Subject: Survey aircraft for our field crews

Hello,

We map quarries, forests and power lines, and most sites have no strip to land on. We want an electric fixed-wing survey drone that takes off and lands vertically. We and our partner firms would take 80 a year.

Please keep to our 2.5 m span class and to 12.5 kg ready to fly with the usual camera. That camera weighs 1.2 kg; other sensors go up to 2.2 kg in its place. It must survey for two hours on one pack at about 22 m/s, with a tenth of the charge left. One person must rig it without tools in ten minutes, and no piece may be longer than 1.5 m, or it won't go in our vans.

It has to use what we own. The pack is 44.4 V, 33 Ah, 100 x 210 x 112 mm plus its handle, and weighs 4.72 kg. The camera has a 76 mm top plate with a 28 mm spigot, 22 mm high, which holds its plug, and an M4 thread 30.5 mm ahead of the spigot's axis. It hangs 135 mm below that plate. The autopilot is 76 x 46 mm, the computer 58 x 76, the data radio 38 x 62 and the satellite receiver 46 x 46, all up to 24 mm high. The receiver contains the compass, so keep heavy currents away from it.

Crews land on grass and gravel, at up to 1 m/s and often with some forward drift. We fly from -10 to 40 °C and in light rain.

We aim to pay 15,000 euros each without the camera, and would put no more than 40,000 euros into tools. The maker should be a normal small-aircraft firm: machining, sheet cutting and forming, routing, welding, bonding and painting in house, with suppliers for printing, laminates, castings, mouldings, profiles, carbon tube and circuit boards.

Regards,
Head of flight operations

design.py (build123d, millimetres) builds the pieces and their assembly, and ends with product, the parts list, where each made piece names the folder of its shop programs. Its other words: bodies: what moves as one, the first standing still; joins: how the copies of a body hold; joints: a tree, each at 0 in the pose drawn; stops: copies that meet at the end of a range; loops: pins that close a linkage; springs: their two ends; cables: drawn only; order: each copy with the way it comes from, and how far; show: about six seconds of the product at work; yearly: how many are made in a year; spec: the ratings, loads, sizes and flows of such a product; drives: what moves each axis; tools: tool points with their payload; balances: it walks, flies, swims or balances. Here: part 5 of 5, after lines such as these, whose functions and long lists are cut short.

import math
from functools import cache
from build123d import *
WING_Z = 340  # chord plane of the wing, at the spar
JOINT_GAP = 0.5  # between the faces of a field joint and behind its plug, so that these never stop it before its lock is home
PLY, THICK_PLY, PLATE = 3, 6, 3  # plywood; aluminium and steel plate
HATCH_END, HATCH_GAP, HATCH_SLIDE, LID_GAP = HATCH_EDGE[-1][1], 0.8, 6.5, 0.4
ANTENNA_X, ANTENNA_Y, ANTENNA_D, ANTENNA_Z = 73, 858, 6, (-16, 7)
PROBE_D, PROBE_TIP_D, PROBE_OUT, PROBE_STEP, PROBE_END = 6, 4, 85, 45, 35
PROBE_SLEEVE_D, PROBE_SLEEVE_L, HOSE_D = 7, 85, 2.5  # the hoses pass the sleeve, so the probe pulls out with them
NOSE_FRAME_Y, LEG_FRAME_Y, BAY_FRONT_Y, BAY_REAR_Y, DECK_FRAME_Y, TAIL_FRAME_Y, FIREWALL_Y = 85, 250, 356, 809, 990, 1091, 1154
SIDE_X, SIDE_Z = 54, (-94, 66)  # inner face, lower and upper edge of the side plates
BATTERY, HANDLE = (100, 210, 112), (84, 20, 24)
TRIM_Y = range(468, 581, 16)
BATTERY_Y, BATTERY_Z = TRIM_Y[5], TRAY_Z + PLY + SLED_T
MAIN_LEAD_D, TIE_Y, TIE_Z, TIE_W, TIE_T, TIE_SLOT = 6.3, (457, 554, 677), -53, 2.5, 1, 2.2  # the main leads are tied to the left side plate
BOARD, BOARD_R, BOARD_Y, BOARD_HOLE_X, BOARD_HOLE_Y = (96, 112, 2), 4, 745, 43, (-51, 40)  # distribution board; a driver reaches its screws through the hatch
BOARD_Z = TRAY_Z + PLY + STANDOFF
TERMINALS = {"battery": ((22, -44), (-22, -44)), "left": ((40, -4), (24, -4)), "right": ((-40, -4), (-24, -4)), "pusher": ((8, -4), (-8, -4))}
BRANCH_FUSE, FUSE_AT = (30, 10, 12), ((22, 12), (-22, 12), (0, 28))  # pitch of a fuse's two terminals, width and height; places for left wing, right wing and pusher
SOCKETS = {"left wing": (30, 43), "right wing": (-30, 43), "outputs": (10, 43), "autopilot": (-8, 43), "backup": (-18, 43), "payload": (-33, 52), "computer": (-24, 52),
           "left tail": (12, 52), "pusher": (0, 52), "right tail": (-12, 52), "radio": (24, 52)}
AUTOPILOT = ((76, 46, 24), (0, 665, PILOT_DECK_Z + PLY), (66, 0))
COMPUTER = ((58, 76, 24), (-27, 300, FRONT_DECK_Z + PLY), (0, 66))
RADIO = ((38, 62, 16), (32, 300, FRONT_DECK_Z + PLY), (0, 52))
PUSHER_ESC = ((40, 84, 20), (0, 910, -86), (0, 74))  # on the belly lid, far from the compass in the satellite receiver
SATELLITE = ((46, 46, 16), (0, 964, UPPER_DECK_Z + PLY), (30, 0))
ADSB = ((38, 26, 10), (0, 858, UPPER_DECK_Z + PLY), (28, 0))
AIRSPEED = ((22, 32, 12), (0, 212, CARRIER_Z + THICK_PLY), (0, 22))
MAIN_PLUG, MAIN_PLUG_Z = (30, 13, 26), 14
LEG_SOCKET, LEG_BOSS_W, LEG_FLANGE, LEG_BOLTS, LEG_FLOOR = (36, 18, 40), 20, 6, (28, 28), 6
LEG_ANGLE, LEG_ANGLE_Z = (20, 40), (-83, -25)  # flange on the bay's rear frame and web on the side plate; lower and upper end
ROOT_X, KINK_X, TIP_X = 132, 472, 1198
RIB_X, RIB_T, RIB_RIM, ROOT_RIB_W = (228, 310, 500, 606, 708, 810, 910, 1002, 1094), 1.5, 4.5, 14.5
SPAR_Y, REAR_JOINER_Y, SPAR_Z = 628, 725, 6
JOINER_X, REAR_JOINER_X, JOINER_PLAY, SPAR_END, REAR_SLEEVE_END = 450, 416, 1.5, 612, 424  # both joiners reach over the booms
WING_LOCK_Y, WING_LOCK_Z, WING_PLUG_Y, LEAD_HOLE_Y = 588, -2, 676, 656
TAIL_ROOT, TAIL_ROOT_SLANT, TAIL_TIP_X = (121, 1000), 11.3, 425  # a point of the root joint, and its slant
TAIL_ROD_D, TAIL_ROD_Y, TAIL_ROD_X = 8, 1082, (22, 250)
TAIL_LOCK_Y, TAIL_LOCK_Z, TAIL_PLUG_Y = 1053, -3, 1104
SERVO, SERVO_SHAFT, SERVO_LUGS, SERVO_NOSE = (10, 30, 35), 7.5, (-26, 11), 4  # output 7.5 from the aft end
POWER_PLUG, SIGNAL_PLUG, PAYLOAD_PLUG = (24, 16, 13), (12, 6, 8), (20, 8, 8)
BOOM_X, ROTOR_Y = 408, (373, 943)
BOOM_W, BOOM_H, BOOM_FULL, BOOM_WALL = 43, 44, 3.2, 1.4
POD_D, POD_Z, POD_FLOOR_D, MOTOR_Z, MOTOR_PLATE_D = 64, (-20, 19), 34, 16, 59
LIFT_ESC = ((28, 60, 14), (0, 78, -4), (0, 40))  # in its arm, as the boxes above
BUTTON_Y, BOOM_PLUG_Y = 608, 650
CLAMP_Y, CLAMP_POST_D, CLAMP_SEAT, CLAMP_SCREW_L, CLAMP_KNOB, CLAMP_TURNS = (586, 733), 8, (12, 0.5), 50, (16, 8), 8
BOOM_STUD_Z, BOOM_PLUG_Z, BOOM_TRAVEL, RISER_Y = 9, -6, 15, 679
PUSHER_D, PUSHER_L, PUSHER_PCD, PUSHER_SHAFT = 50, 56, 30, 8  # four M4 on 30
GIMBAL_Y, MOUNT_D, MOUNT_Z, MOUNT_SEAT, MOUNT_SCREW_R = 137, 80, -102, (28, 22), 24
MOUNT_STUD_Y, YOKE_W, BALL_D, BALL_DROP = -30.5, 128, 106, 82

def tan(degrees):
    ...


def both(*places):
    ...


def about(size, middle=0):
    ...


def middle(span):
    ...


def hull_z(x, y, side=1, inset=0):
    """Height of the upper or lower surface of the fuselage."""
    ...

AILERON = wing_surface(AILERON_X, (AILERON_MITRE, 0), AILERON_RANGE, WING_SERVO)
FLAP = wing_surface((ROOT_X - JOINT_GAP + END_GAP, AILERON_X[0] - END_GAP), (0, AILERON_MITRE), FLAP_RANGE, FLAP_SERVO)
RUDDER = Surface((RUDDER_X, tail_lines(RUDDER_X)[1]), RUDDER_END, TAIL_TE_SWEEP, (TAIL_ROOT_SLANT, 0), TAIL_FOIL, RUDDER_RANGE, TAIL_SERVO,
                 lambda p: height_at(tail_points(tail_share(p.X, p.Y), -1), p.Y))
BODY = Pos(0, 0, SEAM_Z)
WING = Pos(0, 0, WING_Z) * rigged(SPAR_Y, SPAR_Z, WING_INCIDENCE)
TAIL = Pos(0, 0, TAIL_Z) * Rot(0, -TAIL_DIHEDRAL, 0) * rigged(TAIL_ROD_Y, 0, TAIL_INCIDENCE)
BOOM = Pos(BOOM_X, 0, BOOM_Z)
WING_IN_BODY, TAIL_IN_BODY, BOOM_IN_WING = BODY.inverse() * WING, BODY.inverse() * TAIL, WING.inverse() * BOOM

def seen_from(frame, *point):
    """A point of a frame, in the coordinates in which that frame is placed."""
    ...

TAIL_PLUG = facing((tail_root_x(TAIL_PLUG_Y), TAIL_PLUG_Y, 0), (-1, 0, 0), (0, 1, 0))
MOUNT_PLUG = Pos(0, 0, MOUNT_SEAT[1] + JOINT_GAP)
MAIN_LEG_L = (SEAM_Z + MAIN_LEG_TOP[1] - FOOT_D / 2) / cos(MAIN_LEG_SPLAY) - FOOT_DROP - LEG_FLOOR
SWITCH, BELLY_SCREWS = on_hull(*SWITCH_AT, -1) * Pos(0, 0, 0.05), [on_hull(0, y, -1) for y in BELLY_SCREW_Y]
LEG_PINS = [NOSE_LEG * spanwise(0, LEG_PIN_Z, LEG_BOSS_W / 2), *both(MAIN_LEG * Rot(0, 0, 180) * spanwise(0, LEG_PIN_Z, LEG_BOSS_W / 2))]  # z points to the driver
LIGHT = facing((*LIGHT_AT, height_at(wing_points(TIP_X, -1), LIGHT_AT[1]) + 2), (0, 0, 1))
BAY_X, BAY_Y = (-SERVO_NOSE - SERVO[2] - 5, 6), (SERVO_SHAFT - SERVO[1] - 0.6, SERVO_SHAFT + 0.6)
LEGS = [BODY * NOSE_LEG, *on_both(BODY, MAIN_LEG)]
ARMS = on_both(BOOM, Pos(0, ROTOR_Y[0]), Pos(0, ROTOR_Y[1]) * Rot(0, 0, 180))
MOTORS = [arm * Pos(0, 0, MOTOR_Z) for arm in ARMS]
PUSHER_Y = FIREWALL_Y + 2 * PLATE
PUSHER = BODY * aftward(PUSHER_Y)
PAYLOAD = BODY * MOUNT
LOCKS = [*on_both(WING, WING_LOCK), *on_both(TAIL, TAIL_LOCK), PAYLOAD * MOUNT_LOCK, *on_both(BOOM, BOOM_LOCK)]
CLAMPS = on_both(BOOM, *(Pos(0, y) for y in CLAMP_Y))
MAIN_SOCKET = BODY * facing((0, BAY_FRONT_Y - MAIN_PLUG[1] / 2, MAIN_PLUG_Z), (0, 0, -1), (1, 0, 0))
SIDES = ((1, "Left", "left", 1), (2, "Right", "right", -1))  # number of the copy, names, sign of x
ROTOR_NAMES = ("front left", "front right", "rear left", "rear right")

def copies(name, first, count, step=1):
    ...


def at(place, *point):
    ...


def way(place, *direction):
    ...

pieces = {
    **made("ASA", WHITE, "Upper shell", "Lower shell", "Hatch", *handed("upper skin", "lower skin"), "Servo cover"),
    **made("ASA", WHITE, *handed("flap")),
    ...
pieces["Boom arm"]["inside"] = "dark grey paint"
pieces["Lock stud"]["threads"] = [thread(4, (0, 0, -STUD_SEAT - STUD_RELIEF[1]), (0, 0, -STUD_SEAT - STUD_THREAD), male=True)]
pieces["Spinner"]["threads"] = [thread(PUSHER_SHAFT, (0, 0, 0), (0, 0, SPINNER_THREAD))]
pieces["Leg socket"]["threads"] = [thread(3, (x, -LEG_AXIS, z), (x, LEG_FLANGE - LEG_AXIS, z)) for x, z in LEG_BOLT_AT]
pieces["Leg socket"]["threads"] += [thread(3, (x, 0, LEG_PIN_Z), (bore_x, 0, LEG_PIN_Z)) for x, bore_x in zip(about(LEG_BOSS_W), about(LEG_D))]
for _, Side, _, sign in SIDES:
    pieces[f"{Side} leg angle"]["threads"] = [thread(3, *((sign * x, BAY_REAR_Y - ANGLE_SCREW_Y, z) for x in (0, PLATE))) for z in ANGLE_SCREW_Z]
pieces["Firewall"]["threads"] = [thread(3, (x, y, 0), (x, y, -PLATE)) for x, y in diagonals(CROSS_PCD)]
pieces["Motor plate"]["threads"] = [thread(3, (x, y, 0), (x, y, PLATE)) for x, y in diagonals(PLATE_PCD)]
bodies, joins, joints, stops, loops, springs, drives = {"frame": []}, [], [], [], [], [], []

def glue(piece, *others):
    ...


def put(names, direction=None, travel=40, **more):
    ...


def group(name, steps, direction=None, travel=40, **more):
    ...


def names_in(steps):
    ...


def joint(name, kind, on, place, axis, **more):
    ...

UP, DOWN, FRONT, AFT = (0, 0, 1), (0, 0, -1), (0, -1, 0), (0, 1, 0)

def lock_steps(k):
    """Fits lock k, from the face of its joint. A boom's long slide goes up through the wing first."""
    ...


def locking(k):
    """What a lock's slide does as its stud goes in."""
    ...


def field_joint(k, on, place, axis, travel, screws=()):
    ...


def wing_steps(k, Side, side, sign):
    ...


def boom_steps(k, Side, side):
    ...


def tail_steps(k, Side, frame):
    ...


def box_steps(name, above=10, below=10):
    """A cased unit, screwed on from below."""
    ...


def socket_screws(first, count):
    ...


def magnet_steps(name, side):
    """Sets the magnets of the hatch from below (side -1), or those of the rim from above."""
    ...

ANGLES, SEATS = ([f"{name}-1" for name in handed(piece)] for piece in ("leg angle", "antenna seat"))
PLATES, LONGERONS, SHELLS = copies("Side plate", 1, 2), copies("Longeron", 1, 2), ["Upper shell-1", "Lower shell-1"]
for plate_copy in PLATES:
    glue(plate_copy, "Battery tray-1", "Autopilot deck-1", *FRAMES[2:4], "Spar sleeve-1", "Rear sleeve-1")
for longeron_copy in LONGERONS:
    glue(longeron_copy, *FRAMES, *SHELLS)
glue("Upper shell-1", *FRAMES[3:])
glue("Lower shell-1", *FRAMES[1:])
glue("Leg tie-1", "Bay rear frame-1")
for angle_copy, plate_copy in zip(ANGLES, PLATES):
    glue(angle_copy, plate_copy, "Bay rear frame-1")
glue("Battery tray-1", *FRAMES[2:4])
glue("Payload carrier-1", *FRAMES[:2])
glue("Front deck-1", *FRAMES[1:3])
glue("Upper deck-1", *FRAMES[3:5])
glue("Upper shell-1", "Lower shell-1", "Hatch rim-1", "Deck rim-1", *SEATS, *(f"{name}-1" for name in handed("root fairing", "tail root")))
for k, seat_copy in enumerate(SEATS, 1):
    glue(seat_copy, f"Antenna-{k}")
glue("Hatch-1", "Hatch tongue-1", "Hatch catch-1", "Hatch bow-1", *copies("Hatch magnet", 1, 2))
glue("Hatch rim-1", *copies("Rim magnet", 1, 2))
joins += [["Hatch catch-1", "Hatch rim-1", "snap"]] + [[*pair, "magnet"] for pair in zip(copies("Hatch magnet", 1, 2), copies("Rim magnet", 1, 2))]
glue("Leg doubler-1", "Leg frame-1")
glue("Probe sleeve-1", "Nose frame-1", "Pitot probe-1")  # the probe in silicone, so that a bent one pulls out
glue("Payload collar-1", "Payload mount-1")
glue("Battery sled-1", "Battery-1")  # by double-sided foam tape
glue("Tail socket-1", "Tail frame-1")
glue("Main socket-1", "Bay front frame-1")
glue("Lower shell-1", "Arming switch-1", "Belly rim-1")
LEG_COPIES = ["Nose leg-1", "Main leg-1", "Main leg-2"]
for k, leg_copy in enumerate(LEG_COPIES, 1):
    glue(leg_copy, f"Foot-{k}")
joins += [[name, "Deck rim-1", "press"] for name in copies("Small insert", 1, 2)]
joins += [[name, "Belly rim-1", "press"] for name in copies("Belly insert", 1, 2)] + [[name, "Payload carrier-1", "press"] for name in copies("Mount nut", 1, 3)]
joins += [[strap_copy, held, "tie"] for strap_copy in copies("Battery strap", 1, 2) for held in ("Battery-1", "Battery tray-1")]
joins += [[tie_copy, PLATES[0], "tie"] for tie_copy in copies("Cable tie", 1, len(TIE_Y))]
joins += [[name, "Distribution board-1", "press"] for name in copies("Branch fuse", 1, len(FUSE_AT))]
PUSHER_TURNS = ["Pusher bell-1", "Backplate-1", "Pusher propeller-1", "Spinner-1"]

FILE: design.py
order = [
    put("Battery tray-1"), put(copies("Standoff", 1, 4), UP, 10), put(copies("Tray screw", 1, 4), DOWN, 10),
    put(PLATES[0], (1, 0, 0), 10), put("Autopilot deck-1", (-1, 0, 0), 10), put(PLATES[1], (-1, 0, 0), 10),
    put("Bay front frame-1", FRONT, 10), put("Main socket-1", FRONT, 10), *group("front deck", [put("Front deck-1"), *box_steps("Computer"), *box_steps("Radio")], FRONT, 10),
    *group("leg frame", [put("Leg frame-1"), put("Leg doubler-1", FRONT, 10), put("Leg socket-1", AFT, 10), *socket_screws(1, 4)], FRONT, 120),
    *group("carrier", [put("Payload carrier-1"), put(copies("Mount nut", 1, 3), UP, 10), put("Airspeed sensor-1", UP, 10), put(copies("Sensor screw", 1, 2), DOWN, 14)], FRONT, 10),
    put("Nose frame-1", FRONT, 10), put("Probe sleeve-1", FRONT, 15), put("Pitot probe-1", FRONT, 40),
    *group("rear frame", [put("Bay rear frame-1"), put("Leg tie-1", AFT, 10), put(copies("Leg socket", 2, 2), AFT, 10), *socket_screws(5, 4),
                          put(ANGLES, FRONT, 10), put(copies("Angle bolt", 1, 4), FRONT, 16)], AFT, LEG_ANGLE[1] + 5),
    *(put(copies(name, k, 2, 2), (sign, 0, 0), 10) for k, _, _, sign in SIDES for name in ("Angle washer", "Angle screw")),
    *group("upper deck", [put("Upper deck-1"), *box_steps("Satellite receiver"), *box_steps("ADS-B receiver")], AFT, 10), put("Deck frame-1", AFT, 10),
    put(LONGERONS[0], (1, 0, 0), 70), *group("tail frame", [put("Tail frame-1"), put("Tail socket-1", FRONT, 10)], (-1, 0, 0), 20),
    put("Firewall-1", (-1, 0, 0), 20), put(LONGERONS[1], (-1, 0, 0), 70), put(copies("Cable tie", 1, len(TIE_Y)), in_place="tied"),
    *group("lower shell", [put("Lower shell-1"), put("Belly rim-1", UP, 110), *(put(f"Belly insert-{k}", way(place, 0, 0, 1), 10) for k, place in enumerate(BELLY_SCREWS, 1))], DOWN, 120),
    put("Arming switch-1", way(SWITCH, 0, 0, 1), 25),
    *group("upper shell", [put("Upper shell-1"), put(["Hatch rim-1", "Deck rim-1", *SEATS], DOWN, 100),
                           *magnet_steps("Rim magnet", 1), put(copies("Small insert", 1, 2), UP, 15), put(copies("Antenna", 1, 2), UP, 25)], UP, 100),
    *group("mount", [put("Payload mount-1"), put(["Payload socket-1", "Payload collar-1"], DOWN, 35)], DOWN, 60), put(copies("Mount screw", 1, 3), DOWN, 60), *lock_steps(5),
    put("Deck cover-1", UP, 30), put(copies("Deck screw", 1, 2), UP, 20),
    put("Spar sleeve-1", (1, 0, 0), 270), put("Rear sleeve-1", (1, 0, 0), 270),
    *group("pusher motor", [put(["Pusher stator-1", "Pusher winding-1", *copies("Pusher bearing", 1, 2), "Pusher bell-1"]), put("Pusher cross-1", FRONT, 10),
                            put(copies("Pusher screw", 1, 4), FRONT, 10)], AFT, 55), put(copies("Cross screw", 1, 4), AFT, 65),
    *(put(name, AFT, 40) for name in PUSHER_TURNS[1:]),
    *(put(name, way(leg, 0, 0, -1), 120) for k, leg in enumerate(LEGS) for name in (LEG_COPIES[k], f"Foot-{k + 1}")),
    *(put(f"Leg screw-{k}", way(pin, 0, 0, 1), 100) for k, pin in enumerate(LEG_PINS, 1)),
]
# Fairings, tail roots, the tail's pins and the pylons are bonded with their wing, tail or boom locked in place, so that the bond lines take up the scatter of the sintered pieces
for k, Side, side, sign in SIDES:
    fairing, tail_root, tail_frame = f"{Side} root fairing-1", f"{Side} tail root-1", both(TAIL)[k - 1]
    glue(fairing, "Spar sleeve-1", "Rear sleeve-1", f"Power collar-{k}")
    glue(tail_root, f"Tail collar-{k}")
    order += [put(fairing, (sign, 0, 0), 80), put([f"Power socket-{k}", f"Power collar-{k}"], (sign, 0, 0), 15), *lock_steps(k),
              put(tail_root, way(tail_frame, sign, 0, 0), 50), put([f"Tail receptacle-{k}", f"Tail collar-{k}"], way(tail_frame, sign, 0, 0), 12), *lock_steps(k + 2)]
# Board, autopilot and the pusher's controller go into the closed fuselage and are wired there, as they are when they are changed
order += [*group("distribution board", [put("Distribution board-1"), put(copies("Branch fuse", 1, len(FUSE_AT)), UP, 10)], path=[[0, 0, 3], [0, -220, 0], [0, 0, 180]]),
          put(copies("Board screw", 1, 4), UP, 170), *box_steps("Autopilot", 60, 150),
          *group("belly lid", [put("Belly lid-1"), *box_steps("Pusher controller", below=25)], DOWN, 50),
          *(put(f"Belly screw-{k}", way(place, 0, 0, 1), 10) for k, place in enumerate(BELLY_SCREWS, 1))]
order += [*group("battery", [put("Battery sled-1"), put("Battery-1", UP, 30)], path=[[0, 0, PLY + 0.5], [0, TRIM_Y[1] - BATTERY_Y, 0], [0, 0, 190]]),
          put(copies("Battery strap", 1, 2), in_place="tied"), put("Main plug-1", UP, 90),
          *group("hatch", [put("Hatch-1"), put(["Hatch tongue-1", "Hatch catch-1", "Hatch bow-1"], DOWN, 90), *magnet_steps("Hatch magnet", -1)], path=[[0, -HATCH_SLIDE, 0], [0, 0, 100]]),
          put("Main joiner-1", (1, 0, 0), 600), put("Rear joiner-1", (1, 0, 0), 560)]

for k, Side, side, sign in SIDES:
    tail_frame = both(TAIL)[k - 1] * Rot(0, 90 - 90 * sign, 0)
    field_joint(k, "frame", Pos(sign * ROOT_X, SPAR_Y, WING_Z + SPAR_Z), (sign, 0, 0), JOINER_X - ROOT_X)
    field_joint(k + 2, "frame", tail_frame * Pos(TAIL_ROOT[0], TAIL_ROD_Y), (1, 0, 0), 80)
    clamps = {f"{side} boom {end} screw": n for end, n in (("front", k), ("rear", k + 2))}
    for name, n in clamps.items():
        bodies[name] = [f"Boom clamp screw-{n}"]
        joint(name, "screw", f"{side} wing", Pos(CLAMPS[n - 1].position) * Pos(0, 0, BOOM_H / 2 + 3), DOWN, pitch=0.7, range=[0, 360 * CLAMP_TURNS], comes_out=True)
    field_joint(k + 5, f"{side} wing", LOCKS[k + 4], (0, 0, -1), BOOM_TRAVEL, clamps)  # it slides out of its lock, and is then lowered off the lugs
    parts = {f"{side} wing": (wing_steps(k, Side, side, sign), dict(direction=(sign, 0, 0), travel=JOINER_X, aside=locking(k))),
             f"{side} boom": (boom_steps(k, Side, side), dict(path=[[0, 0.5 - BOOM_TRAVEL, 0], [0, 0, -90]], aside=locking(k + 5))),
             f"{side} tail": (tail_steps(k, Side, tail_frame), dict(direction=way(tail_frame, 1, 0, 0), travel=100, aside=locking(k + 2)))}
    for name, (steps, coming) in parts.items():
        moving = {copy for listed in bodies.values() for copy in listed}
        bodies[name] = [copy for copy in names_in(steps) if copy not in moving]
        order += group(name, steps, **coming)
    order.append(put(copies("Boom clamp screw", k, 2, 2), DOWN, CLAMP_SCREW_L + 2))

for name, y, end in (("Main joiner", SPAR_Y, "Spar bush"), ("Rear joiner", REAR_JOINER_Y, "Sleeve plug")):
    bodies[name.lower()] = [f"{name}-1"]
    joint(name.lower(), "slide", "frame", WING * Pos(0, y, SPAR_Z), (1, 0, 0), range=[-JOINER_PLAY, JOINER_PLAY])  # free to turn too, and out once a wing is off
    stops.extend({"joint": name.lower(), "at": sign * JOINER_PLAY, "between": [f"{name}-1", f"{end}-{k}"]} for k, _, _, sign in SIDES)

bodies.update({"pusher": PUSHER_TURNS, "payload": ["Gimbal base-1", "Lock stud-5"], "camera pan": ["Gimbal yoke-1"], "camera tilt": ["Camera head-1"]})
joint("pusher", "hinge", "frame", PUSHER * Pos(0, 0, PUSHER_L / 2), (0, 0, 1))
field_joint(5, "frame", PAYLOAD, (0, 0, -1), MOUNT_SEAT[1])
joint("camera pan", "hinge", "payload", PAYLOAD * Pos(0, 0, -12), (0, 0, 1))
joint("camera tilt", "hinge", "camera pan", PAYLOAD * Pos(0, 0, -BALL_DROP), (1, 0, 0), range=[-20, 110])
drives += [{"joint": "pusher", "by": ["Pusher stator-1", "Pusher bell-1"], "rated": 1.5, "peak": 2.5, "speed": 61000},
           {"joint": "camera pan", "by": ["Gimbal base-1", "Gimbal yoke-1"], "rated": 0.3, "peak": 0.6, "speed": 90},
           {"joint": "camera tilt", "by": ["Gimbal yoke-1", "Camera head-1"], "rated": 0.3, "peak": 0.6, "speed": 90}]
order += group("payload", [put(["Gimbal base-1", "Gimbal yoke-1", "Camera head-1"]), put("Lock stud-5", UP, 10)], DOWN, 30, aside=locking(5))


# ---------------------------------------------------------------- wiring

RED, RETURN, SIGNAL, PHASE, HOSE = "red rubber", "black rubber", "#8a8d92 rubber", "#2b2b2e rubber", "#d8dde0 rubber"


def lead(body, frame, d, finish, *corners, sign=1):
    """A cable along straight runs, bent at three diameters; sign -1 lays it on the right side."""
    points = [Vector(sign * p.X, p.Y, p.Z) for p in ((frame * Pos(corner)).position for corner in corners)]
    ways = [(b - a).normalized() for a, b in zip(points, points[1:])]
    through = [(points[0], ways[0])]
    for corner, coming, going in zip(points[1:], ways, ways[1:]):
        back = 3.05 * d * tan(coming.get_angle(going) / 2)
        through += [(corner - coming * back, coming), (corner + going * back, going)]
    return {"d": d, "finish": finish, "through": [[body, [round(v, 2) for v in p], [round(v, 4) for v in w]] for p, w in through + [(points[-1], ways[-1])]]}


def servo_lead(body, frame, *corners, sign, lengthwise=0):
    """Plus, return and signal, side by side; that many of its first corners lie on a run along the fuselage."""
    def core(shift):
        return [(x + shift, y, z) if k < lengthwise else (x, y + shift, z) for k, (x, y, z) in enumerate(corners)]

    return [lead(body, frame, SERVO_CORE_D, finish, *core(k * SERVO_CORE_D), sign=sign) for k, finish in ((-1, RETURN), (0, RED), (1, SIGNAL))]


def inside(d, finish, *corners, sign=1):
    return lead("frame", BODY, d, finish, *corners, sign=sign)


def on_board(spot, rise):
    return spot[0], BOARD_Y + spot[1], BOARD_Z + BOARD[2] + rise


def from_socket(name, *more):
    """Up out of a socket of the distribution board, to that height over it."""
    return on_board(SOCKETS[name], 6), on_board(SOCKETS[name], *more)

def port(box, face, along=0, out=0):
    """A point on the front, rear, left or right face of a cased unit, or that far out from it."""
    (w, length, h), (x, y, z), _ = box
    dx, dy = {"front": (along, -length / 2 - out), "rear": (along, length / 2 + out), "left": (w / 2 + out, along), "right": (-w / 2 - out, along)}[face]
    return x + dx, y + dy, z + h / 2


ANTENNA_FOOT, PAYLOAD_SOCKET_TOP = hull_z(ANTENNA_X, ANTENNA_Y) + ANTENNA_Z[0], MOUNT_Z + MOUNT_PLUG.position.Z + PAYLOAD_PLUG[2]
LUG = 10  # height of a ring terminal over the board
SERVO_CORE_D = 1.6
PLUG_Y, PLUG_TOP, PLUG_FOOT = MAIN_SOCKET.position.Y, MAIN_PLUG_Z + MAIN_PLUG[2] + JOINT_GAP, MAIN_PLUG_Z - MAIN_PLUG[2]
SOCKET_X, PLUG_X = ROOT_X - JOINT_GAP - POWER_PLUG[2], ROOT_X + POWER_PLUG[2]
BOOM_SOCKET_Y, BOOM_PLUG_END = BOOM_PLUG_Y + POWER_PLUG[2], BOOM_PLUG_Y - POWER_PLUG[2] - JOINT_GAP
ESC_Y = [ROTOR_Y[0] + port(LIFT_ESC, "rear")[1], ROTOR_Y[1] - port(LIFT_ESC, "rear")[1]]  # inner ends of the lift controllers


def from_autopilot(x):
    """Out of its rear face and down under the rear sleeve, between the rows that a driver needs for the board's terminals."""
    return port(AUTOPILOT, "rear", x), port(AUTOPILOT, "rear", x, 14), (x, 711, 18)


def past_side_plate(face, along, x, z):
    """Out of a side of the autopilot, through the side plate, down to that height, and forward through the bay's front frame."""
    start = port(AUTOPILOT, face, along)
    return start, (x, *start[1:]), (x, start[1], z), (x, BAY_FRONT_Y - 14, z)


def fuselage_wiring():
    plus, minus = (on_board(spot, LUG) for spot in TERMINALS["battery"])
    pack_y, pack_z = BATTERY_Y - BATTERY[1] / 2 + 12, BATTERY_Z + BATTERY[2]
    wires = [inside(MAIN_LEAD_D, finish, (40, pack_y, pack_z), (40, pack_y, 52), (48, 305, 56), (7, 305, 62), (7, PLUG_Y, 62), (7, PLUG_Y, PLUG_TOP), sign=sign)
             for sign, finish in ((1, RED), (-1, RETURN))]  # their loop lets the pack go to its last station
    beside, (low, high) = SIDE_X + PLY + MAIN_LEAD_D / 2, about(MAIN_LEAD_D, TIE_Z)
    wires += [inside(MAIN_LEAD_D, RED, (7, PLUG_Y, PLUG_FOOT), (7, PLUG_Y, -42), (68, 336, -45), (68, 385, -47), (beside, 430, high), (beside, plus[1], high), plus),
              inside(MAIN_LEAD_D, RETURN, (-7, PLUG_Y, PLUG_FOOT), (-7, PLUG_Y, -51), (68, 336, -53), (68, 385, -55), (beside, 430, low), (beside, minus[1] + 13, low), (0, minus[1] + 13, low), minus)]
    for spot, x, finish in zip(TERMINALS["pusher"], (2.5, -2.5), (RED, RETURN)):  # side by side, so that their fields cancel
        start = on_board(spot, LUG)
        wires.append(inside(5, finish, start, (x, start[1] + 22, -46), (x, 828, -46), (x, 852, port(PUSHER_ESC, "front")[2]), port(PUSHER_ESC, "front", x)))
    wires += [inside(4, PHASE, port(PUSHER_ESC, "rear", x), port(PUSHER_ESC, "rear", x, 14), (x, 1000, -52), (x, 1102, -41), (x, 1132, -16), (x, PUSHER_Y, -16)) for x in (-4.2, 0, 4.2)]
    wires += [
        inside(2, SIGNAL, *from_socket("pusher", 14), (0, 822, -59), (0, 845, -82), (0, port(PUSHER_ESC, "front")[1], -82)),
        inside(3, SIGNAL, *from_autopilot(16), (16, 760, -15), *from_socket("outputs", 30)[::-1]),
        inside(3, RED, *from_autopilot(-16), (-16, 760, -15), *from_socket("autopilot", 30)[::-1]),
        inside(3, RED, *from_autopilot(-32), (-32, 760, -15), *from_socket("backup", 30)[::-1]),
        inside(3, SIGNAL, *from_autopilot(32), (32, 790, 18), (8, 905, 26), (8, 918, 51), port(SATELLITE, "front", 8)),
        inside(2, SIGNAL, *from_autopilot(0), (0, 826, 18), (0, 832, 48), port(ADSB, "front")),
        inside(3, SIGNAL, *past_side_plate("right", -13, -70, 20), (-40, 328, 20), (-40, 328, COMPUTER[1][2] + COMPUTER[0][2])),
        inside(2, SIGNAL, *past_side_plate("left", -13, 70, 20), (68, 314, -17), port(RADIO, "left", 14)),
        inside(3, SIGNAL, port(COMPUTER, "left", 0), port(RADIO, "right", 0)),
        inside(3, RETURN, *from_socket("computer", 26), (-22, 760, -47), (-72, 758, -47), (-73, 345, -38), (-72, 316, -13), port(COMPUTER, "right", 16)),
        inside(3, RETURN, *from_socket("radio", 26), (22, 760, -47), (74, 758, -47), (77, 345, -32), (78, 300, -17), port(RADIO, "left")),
        inside(3, RETURN, *from_socket("payload", 32), (-43, 757, -41), (-76, 754, -41), (-69, 340, -32), (-56, 262, -40), (-52, 235, -40), (-20, 165, -30), (-3, GIMBAL_Y, -30), (-3, GIMBAL_Y, PAYLOAD_SOCKET_TOP)),
        inside(3, SIGNAL, port(COMPUTER, "front"), (-27, 235, -10), (3, 175, -22), (3, GIMBAL_Y, -22), (3, GIMBAL_Y, PAYLOAD_SOCKET_TOP)),
        inside(2, SIGNAL, *past_side_plate("right", -8, -76, -22), (-66, 262, -44), (-52, 240, -46), (-42, 212, -41), port(AIRSPEED, "right")),
        inside(2, SIGNAL, *past_side_plate("left", -8, 76, -22), (66, 322, -33), (58, 262, -44), (54, 200, -40), *(tuple((SWITCH * Pos(0, 0, -depth)).position) for depth in (28, 14))),
        inside(2, RETURN, port(RADIO, "rear", 13), (45, 344, -17), (72, 344, 30), (74, 600, 28), (81, 650, 26), (81, 700, 26), (72, 800, 26), (ANTENNA_X, ANTENNA_Y, 26), (ANTENNA_X, ANTENNA_Y, ANTENNA_FOOT)),
        inside(2, RETURN, port(ADSB, "right"), (-40, ANTENNA_Y, 48), (-56, ANTENNA_Y, 32), (-ANTENNA_X, ANTENNA_Y, 32), (-ANTENNA_X, ANTENNA_Y, ANTENNA_FOOT)),
    ]
    wires += [inside(HOSE_D, HOSE, (x, PROBE_END, 0), (x, 110, 0), (3 * x + 36, 150, 10), (3 * x, 180, port(AIRSPEED, "front")[2]), port(AIRSPEED, "front", 3 * x)) for x in about(HOSE_D)]
    return wires


def side_wiring(k, side, sign):
    """From the distribution board to the joints of one wing and tail, and on through wing, boom and tail."""
    def mirrored(point):
        return sign * point[0], *point[1:]

    def tail_point(x):
        return seen_from(TAIL_IN_BODY, x, TAIL_PLUG_Y, 0)

    def to_root(x, dy=0):
        return [seen_from(WING_IN_BODY, end, WING_PLUG_Y + dy, SPAR_Z) for end in (x, SOCKET_X)]

    wires = []
    for spot, ahead, dy, finish in zip(TERMINALS["left"], (0, 22), (6, -6), (RED, RETURN)):
        start = on_board(spot, LUG)
        wires.append(inside(5, finish, start, (64, start[1] - ahead, -48), (64, WING_PLUG_Y + dy, 2 + dy), *to_root(64, dy), sign=sign))
    wires += [inside(3, SIGNAL, *map(mirrored, from_socket(f"{side} wing", 40)), (40, 757, -30), (70, 752, -30), (70, WING_PLUG_Y, 10), *to_root(70), sign=sign),
              *servo_lead("frame", BODY, *map(mirrored, from_socket(f"{side} tail", 17)), (6, 836, -57), (26, 852, -55), (30, 975, -50), (30, 1010, -50), (18, 1060, 24), (18, TAIL_PLUG_Y, 24), tail_point(56),
                     tail_point(TAIL_PLUG.position.X - SIGNAL_PLUG[2]), sign=sign, lengthwise=7)]
    wing, boom, boom_frame = f"{side} wing", f"{side} boom", both(BOOM)[k - 1]
    # Both booms' plugs have the same pins: plus lies to starboard
    for d, finish, dx, dy in ((5, RED, -7 * sign, 6), (5, RETURN, 7 * sign, -6), (3, SIGNAL, 0, 0)):
        riser = [seen_from(BOOM_IN_WING, dx, y, BOOM_PLUG_Z) for y in (RISER_Y + 1.6, BOOM_SOCKET_Y)]
        wires.append(lead(wing, WING, d, finish, (PLUG_X, WING_PLUG_Y + dy, SPAR_Z), (BOOM_X + dx, RISER_Y + dy, SPAR_Z), *riser, sign=sign))
    aileron, flap, servo = ([tuple((s.bay * Pos(-SERVO_NOSE - SERVO[2] - back, middle(BAY_Y))).position) for back in (22, 0)] for s in (AILERON, FLAP, RUDDER))
    wires += [*servo_lead(wing, WING, (PLUG_X, WING_PLUG_Y - 9, SPAR_Z + 1.6), (170, 666, 8), (215, LEAD_HOLE_Y, 9), (620, LEAD_HOLE_Y, 9), (RIB_X[4], 662, 6), *aileron, sign=sign),
              *servo_lead(wing, WING, (PLUG_X, WING_PLUG_Y - 9, SPAR_Z), (170, 666, 6.4), (215, LEAD_HOLE_Y, 7), (450, LEAD_HOLE_Y, 7), (480, flap[0][1], flap[0][2] + 2), *flap, sign=sign),
              lead(wing, WING, 2, RETURN, (PLUG_X, WING_PLUG_Y - 10, SPAR_Z - 1.8), (170, 666, 4), (215, LEAD_HOLE_Y, 4), (620, LEAD_HOLE_Y, 4), (RIB_X[4], 694, 6), (800, 699, 6), (890, 699, 6),
                   (RIB_X[6] + 10, 690, 6), (RIB_X[7], 675, 5), (RIB_X[8], 668, 5), (1180, 655, 5), (1196, 648, 8), tuple((LIGHT * Pos(0, 0, 5)).position), sign=sign)]
    wires += servo_lead(f"{side} tail", TAIL, *((TAIL_PLUG.position.X + SIGNAL_PLUG[2] + out, TAIL_PLUG_Y, 0) for out in (JOINT_GAP, 16)), *servo, sign=sign)
    # The boom's leads leave its plug below the way of the pylon's lock lug; the rear ones turn back and pass beside the plug
    for d, finish, x, z, far in ((3.4, RED, -4.4, -6.8, 16.6), (3.4, RETURN, 4.4, -10.4, -16.6), (1.6, SIGNAL, 6.4, -7, 17)):
        turn, level = BOOM_PLUG_END - 4 * d, -10 if d < 2 else z
        wires.append(lead(boom, boom_frame, d, finish, (x, BOOM_PLUG_END, z), (x, turn, level), (far, turn, level), (far, 700, level), (far * 0.6, 738, z + 5), (far / 3, 800, z + 12), (far / 3, ESC_Y[1], z + 12)))
    for d, finish, x, past in ((3.4, RED, -9, -9), (3.4, RETURN, 9, 9), (1.6, SIGNAL, 0, 5.5)):  # the front ones pass beside the clamp's post
        wires.append(lead(boom, boom_frame, d, finish, (x, BOOM_PLUG_END, -11.4), (x, 633.5, -11.4), (x, 626, -15), (past, 600, -15), (past, 578, -5), (x, 520, 3), (x, ESC_Y[0], 3)))
    for arm in (ARMS[k - 1], ARMS[k + 1]):  # the motor's leads lie in a loop in the pod, so that they are plugged with the plate lifted off
        wires += [lead(boom, arm, 3.4, PHASE, port(LIFT_ESC, "front", x), port(LIFT_ESC, "front", x, 8), (x, 20, -15.4), (x, -22, -15.4), (x, -22, 5.5), (x, 20.5, 5.5), (x, 20.5, MOTOR_Z)) for x in (-4, 0, 4)]
    return wires


# Rails, all from the 44.4 V 33 Ah pack through its management board, the main plug and the distribution board:
#   44.4 V behind the pack's 250 A fuse, 8 AWG, on 250 A terminals; 80 A in the hover, and for seconds 140 A in the transition or 190 A at full climb;
#     the autopilot holds it to 200 A. Each wing's 125 A fuse, 160 A terminals and plug (10 AWG in 200 C silicone; 40 A in the hover, 128 A at most) feed two 80 A lift controllers
#     (14 AWG in 200 C silicone, which 10 s at the peak warm by 70 K), each of which drives its motor by three phases and governs it to 16,000 rpm,
#     under the propeller's rating and at tip Mach 0.69: 63 to 68 N at 1.25 N m and 71 A, on a spent pack too. A front rotor hovers at 40 N, 12,700 rpm and 0.72 N m,
#     or with the greatest payload at 45 N, 13,500 rpm and 0.82 N m, of 1.1 rated; a rear one at 27 N and 10,500 rpm.
#     The 115 A controller (10 AWG in the same silicone, behind a 125 A fuse) drives the pusher (76 N at 8,700 rpm and 60 A)
#   Five converters on the board, each behind its own 2 A fuse, 1 ohm and surge diode: a surge of 60 A lifts the bus to 69 V, and their inputs to 64 of the 65 V allowed
#   6 V 4 A, twice: the three servos of one side, each on a three-core lead with its signal, through the wing's or the tail's plug;
#     the servos of aileron and flap have two addresses on one serial line
#   5 V 3 A: the autopilot, and from its ports the satellite receiver, ADS-B receiver, airspeed sensor and arming switch;
#     its second input is fed from both 6 V rails, through diodes, a 5 V regulator and a cable of its own
#   12 V 3 A, on two-core leads: computer (2 A fuse) and radio (1 A fuse)
#   12 V 3 A, apart from these: camera (through the payload's socket; 2 A) and the two lights (0.25 A each), behind fuses that reset themselves
# The autopilot's nine outputs go by one cable to the board, and from there with each wing's, tail's and the pusher's signal cable.
# The arming switch, or the stop by radio, cuts these outputs and so all drives; the main plug isolates the aircraft.
cables = fuselage_wiring() + [wire for k, _, side, sign in SIDES for wire in side_wiring(k, side, sign)]


def rotors(turns):
    return {f"{name} rotor": 360 * turns for name in ROTOR_NAMES}


def controls(roll, pitch, yaw, flaps=0):
    return {"left aileron": roll, "right aileron": -roll, "left ruddervator": pitch - yaw, "right ruddervator": pitch + yaw, "left flap": flaps, "right flap": flaps}


product = {
    "name": "VTOL fixed-wing survey drone, 2.5 m span",
    "yearly": 80,
    "balances": True,
    "pieces": pieces,
    "bodies": bodies,
    "joins": joins,
    "joints": joints,
    "stops": stops,
    "loops": loops,
    "springs": springs,
    "drives": drives,
    "tools": [{"on": "Payload mount-1", "at": at(PAYLOAD), "payload_kg": 2.2}],  # in place of the 1.2 kg camera, not on top of it
    "cables": cables,
    "order": order,
    "show": [
        {"move": rotors(4), "seconds": 1.2, "steady": True},
        {"move": {**rotors(8), "pusher": 1080, **controls(0, 24, 0, -20), "camera tilt": 40}, "seconds": 1.2, "steady": True},
        {"move": {"pusher": 2160, **controls(22, 4, 18), "camera tilt": 90, "camera pan": 60}, "seconds": 1.2, "steady": True},
        {"move": {"pusher": 3240, **controls(-22, 0, -18), "camera tilt": 60, "camera pan": -60}, "seconds": 1.4, "steady": True},
        {"move": {**rotors(12), "pusher": 3600, **controls(0, 0, 0), "camera tilt": 0, "camera pan": 0}, "seconds": 1.2, "steady": True},
    ],
    "spec": {"grams": 12500, "size": [2500, None, None], "volts": 44.4, "loads": [
        *({"on": f"Lift stator-{n}", "newtons": 68, "way": list(UP), "at": at(MOTORS[n - 1])} for n in (1, 3)),  # the right side is the same
        {"on": "Pusher stator-1", "newtons": 76, "way": list(FRONT), "at": at(PUSHER)},
        {"on": "Gimbal base-1", "newtons": 65, "way": list(DOWN), "at": at(PAYLOAD)},
        {"on": "Main leg-1", "newtons": 250, "way": list(UP), "at": at(LEGS[1], 0, 0, -LEG_FLOOR - MAIN_LEG_L)},
        {"on": "Main leg-1", "newtons": 100, "way": list(AFT), "at": at(LEGS[1], 0, 0, -LEG_FLOOR - MAIN_LEG_L)},
        {"on": "Battery-1", "newtons": 417, "way": list(FRONT), "at": at(BODY, 0, BATTERY_Y, BATTERY_Z + BATTERY[2] / 2)}]},
}
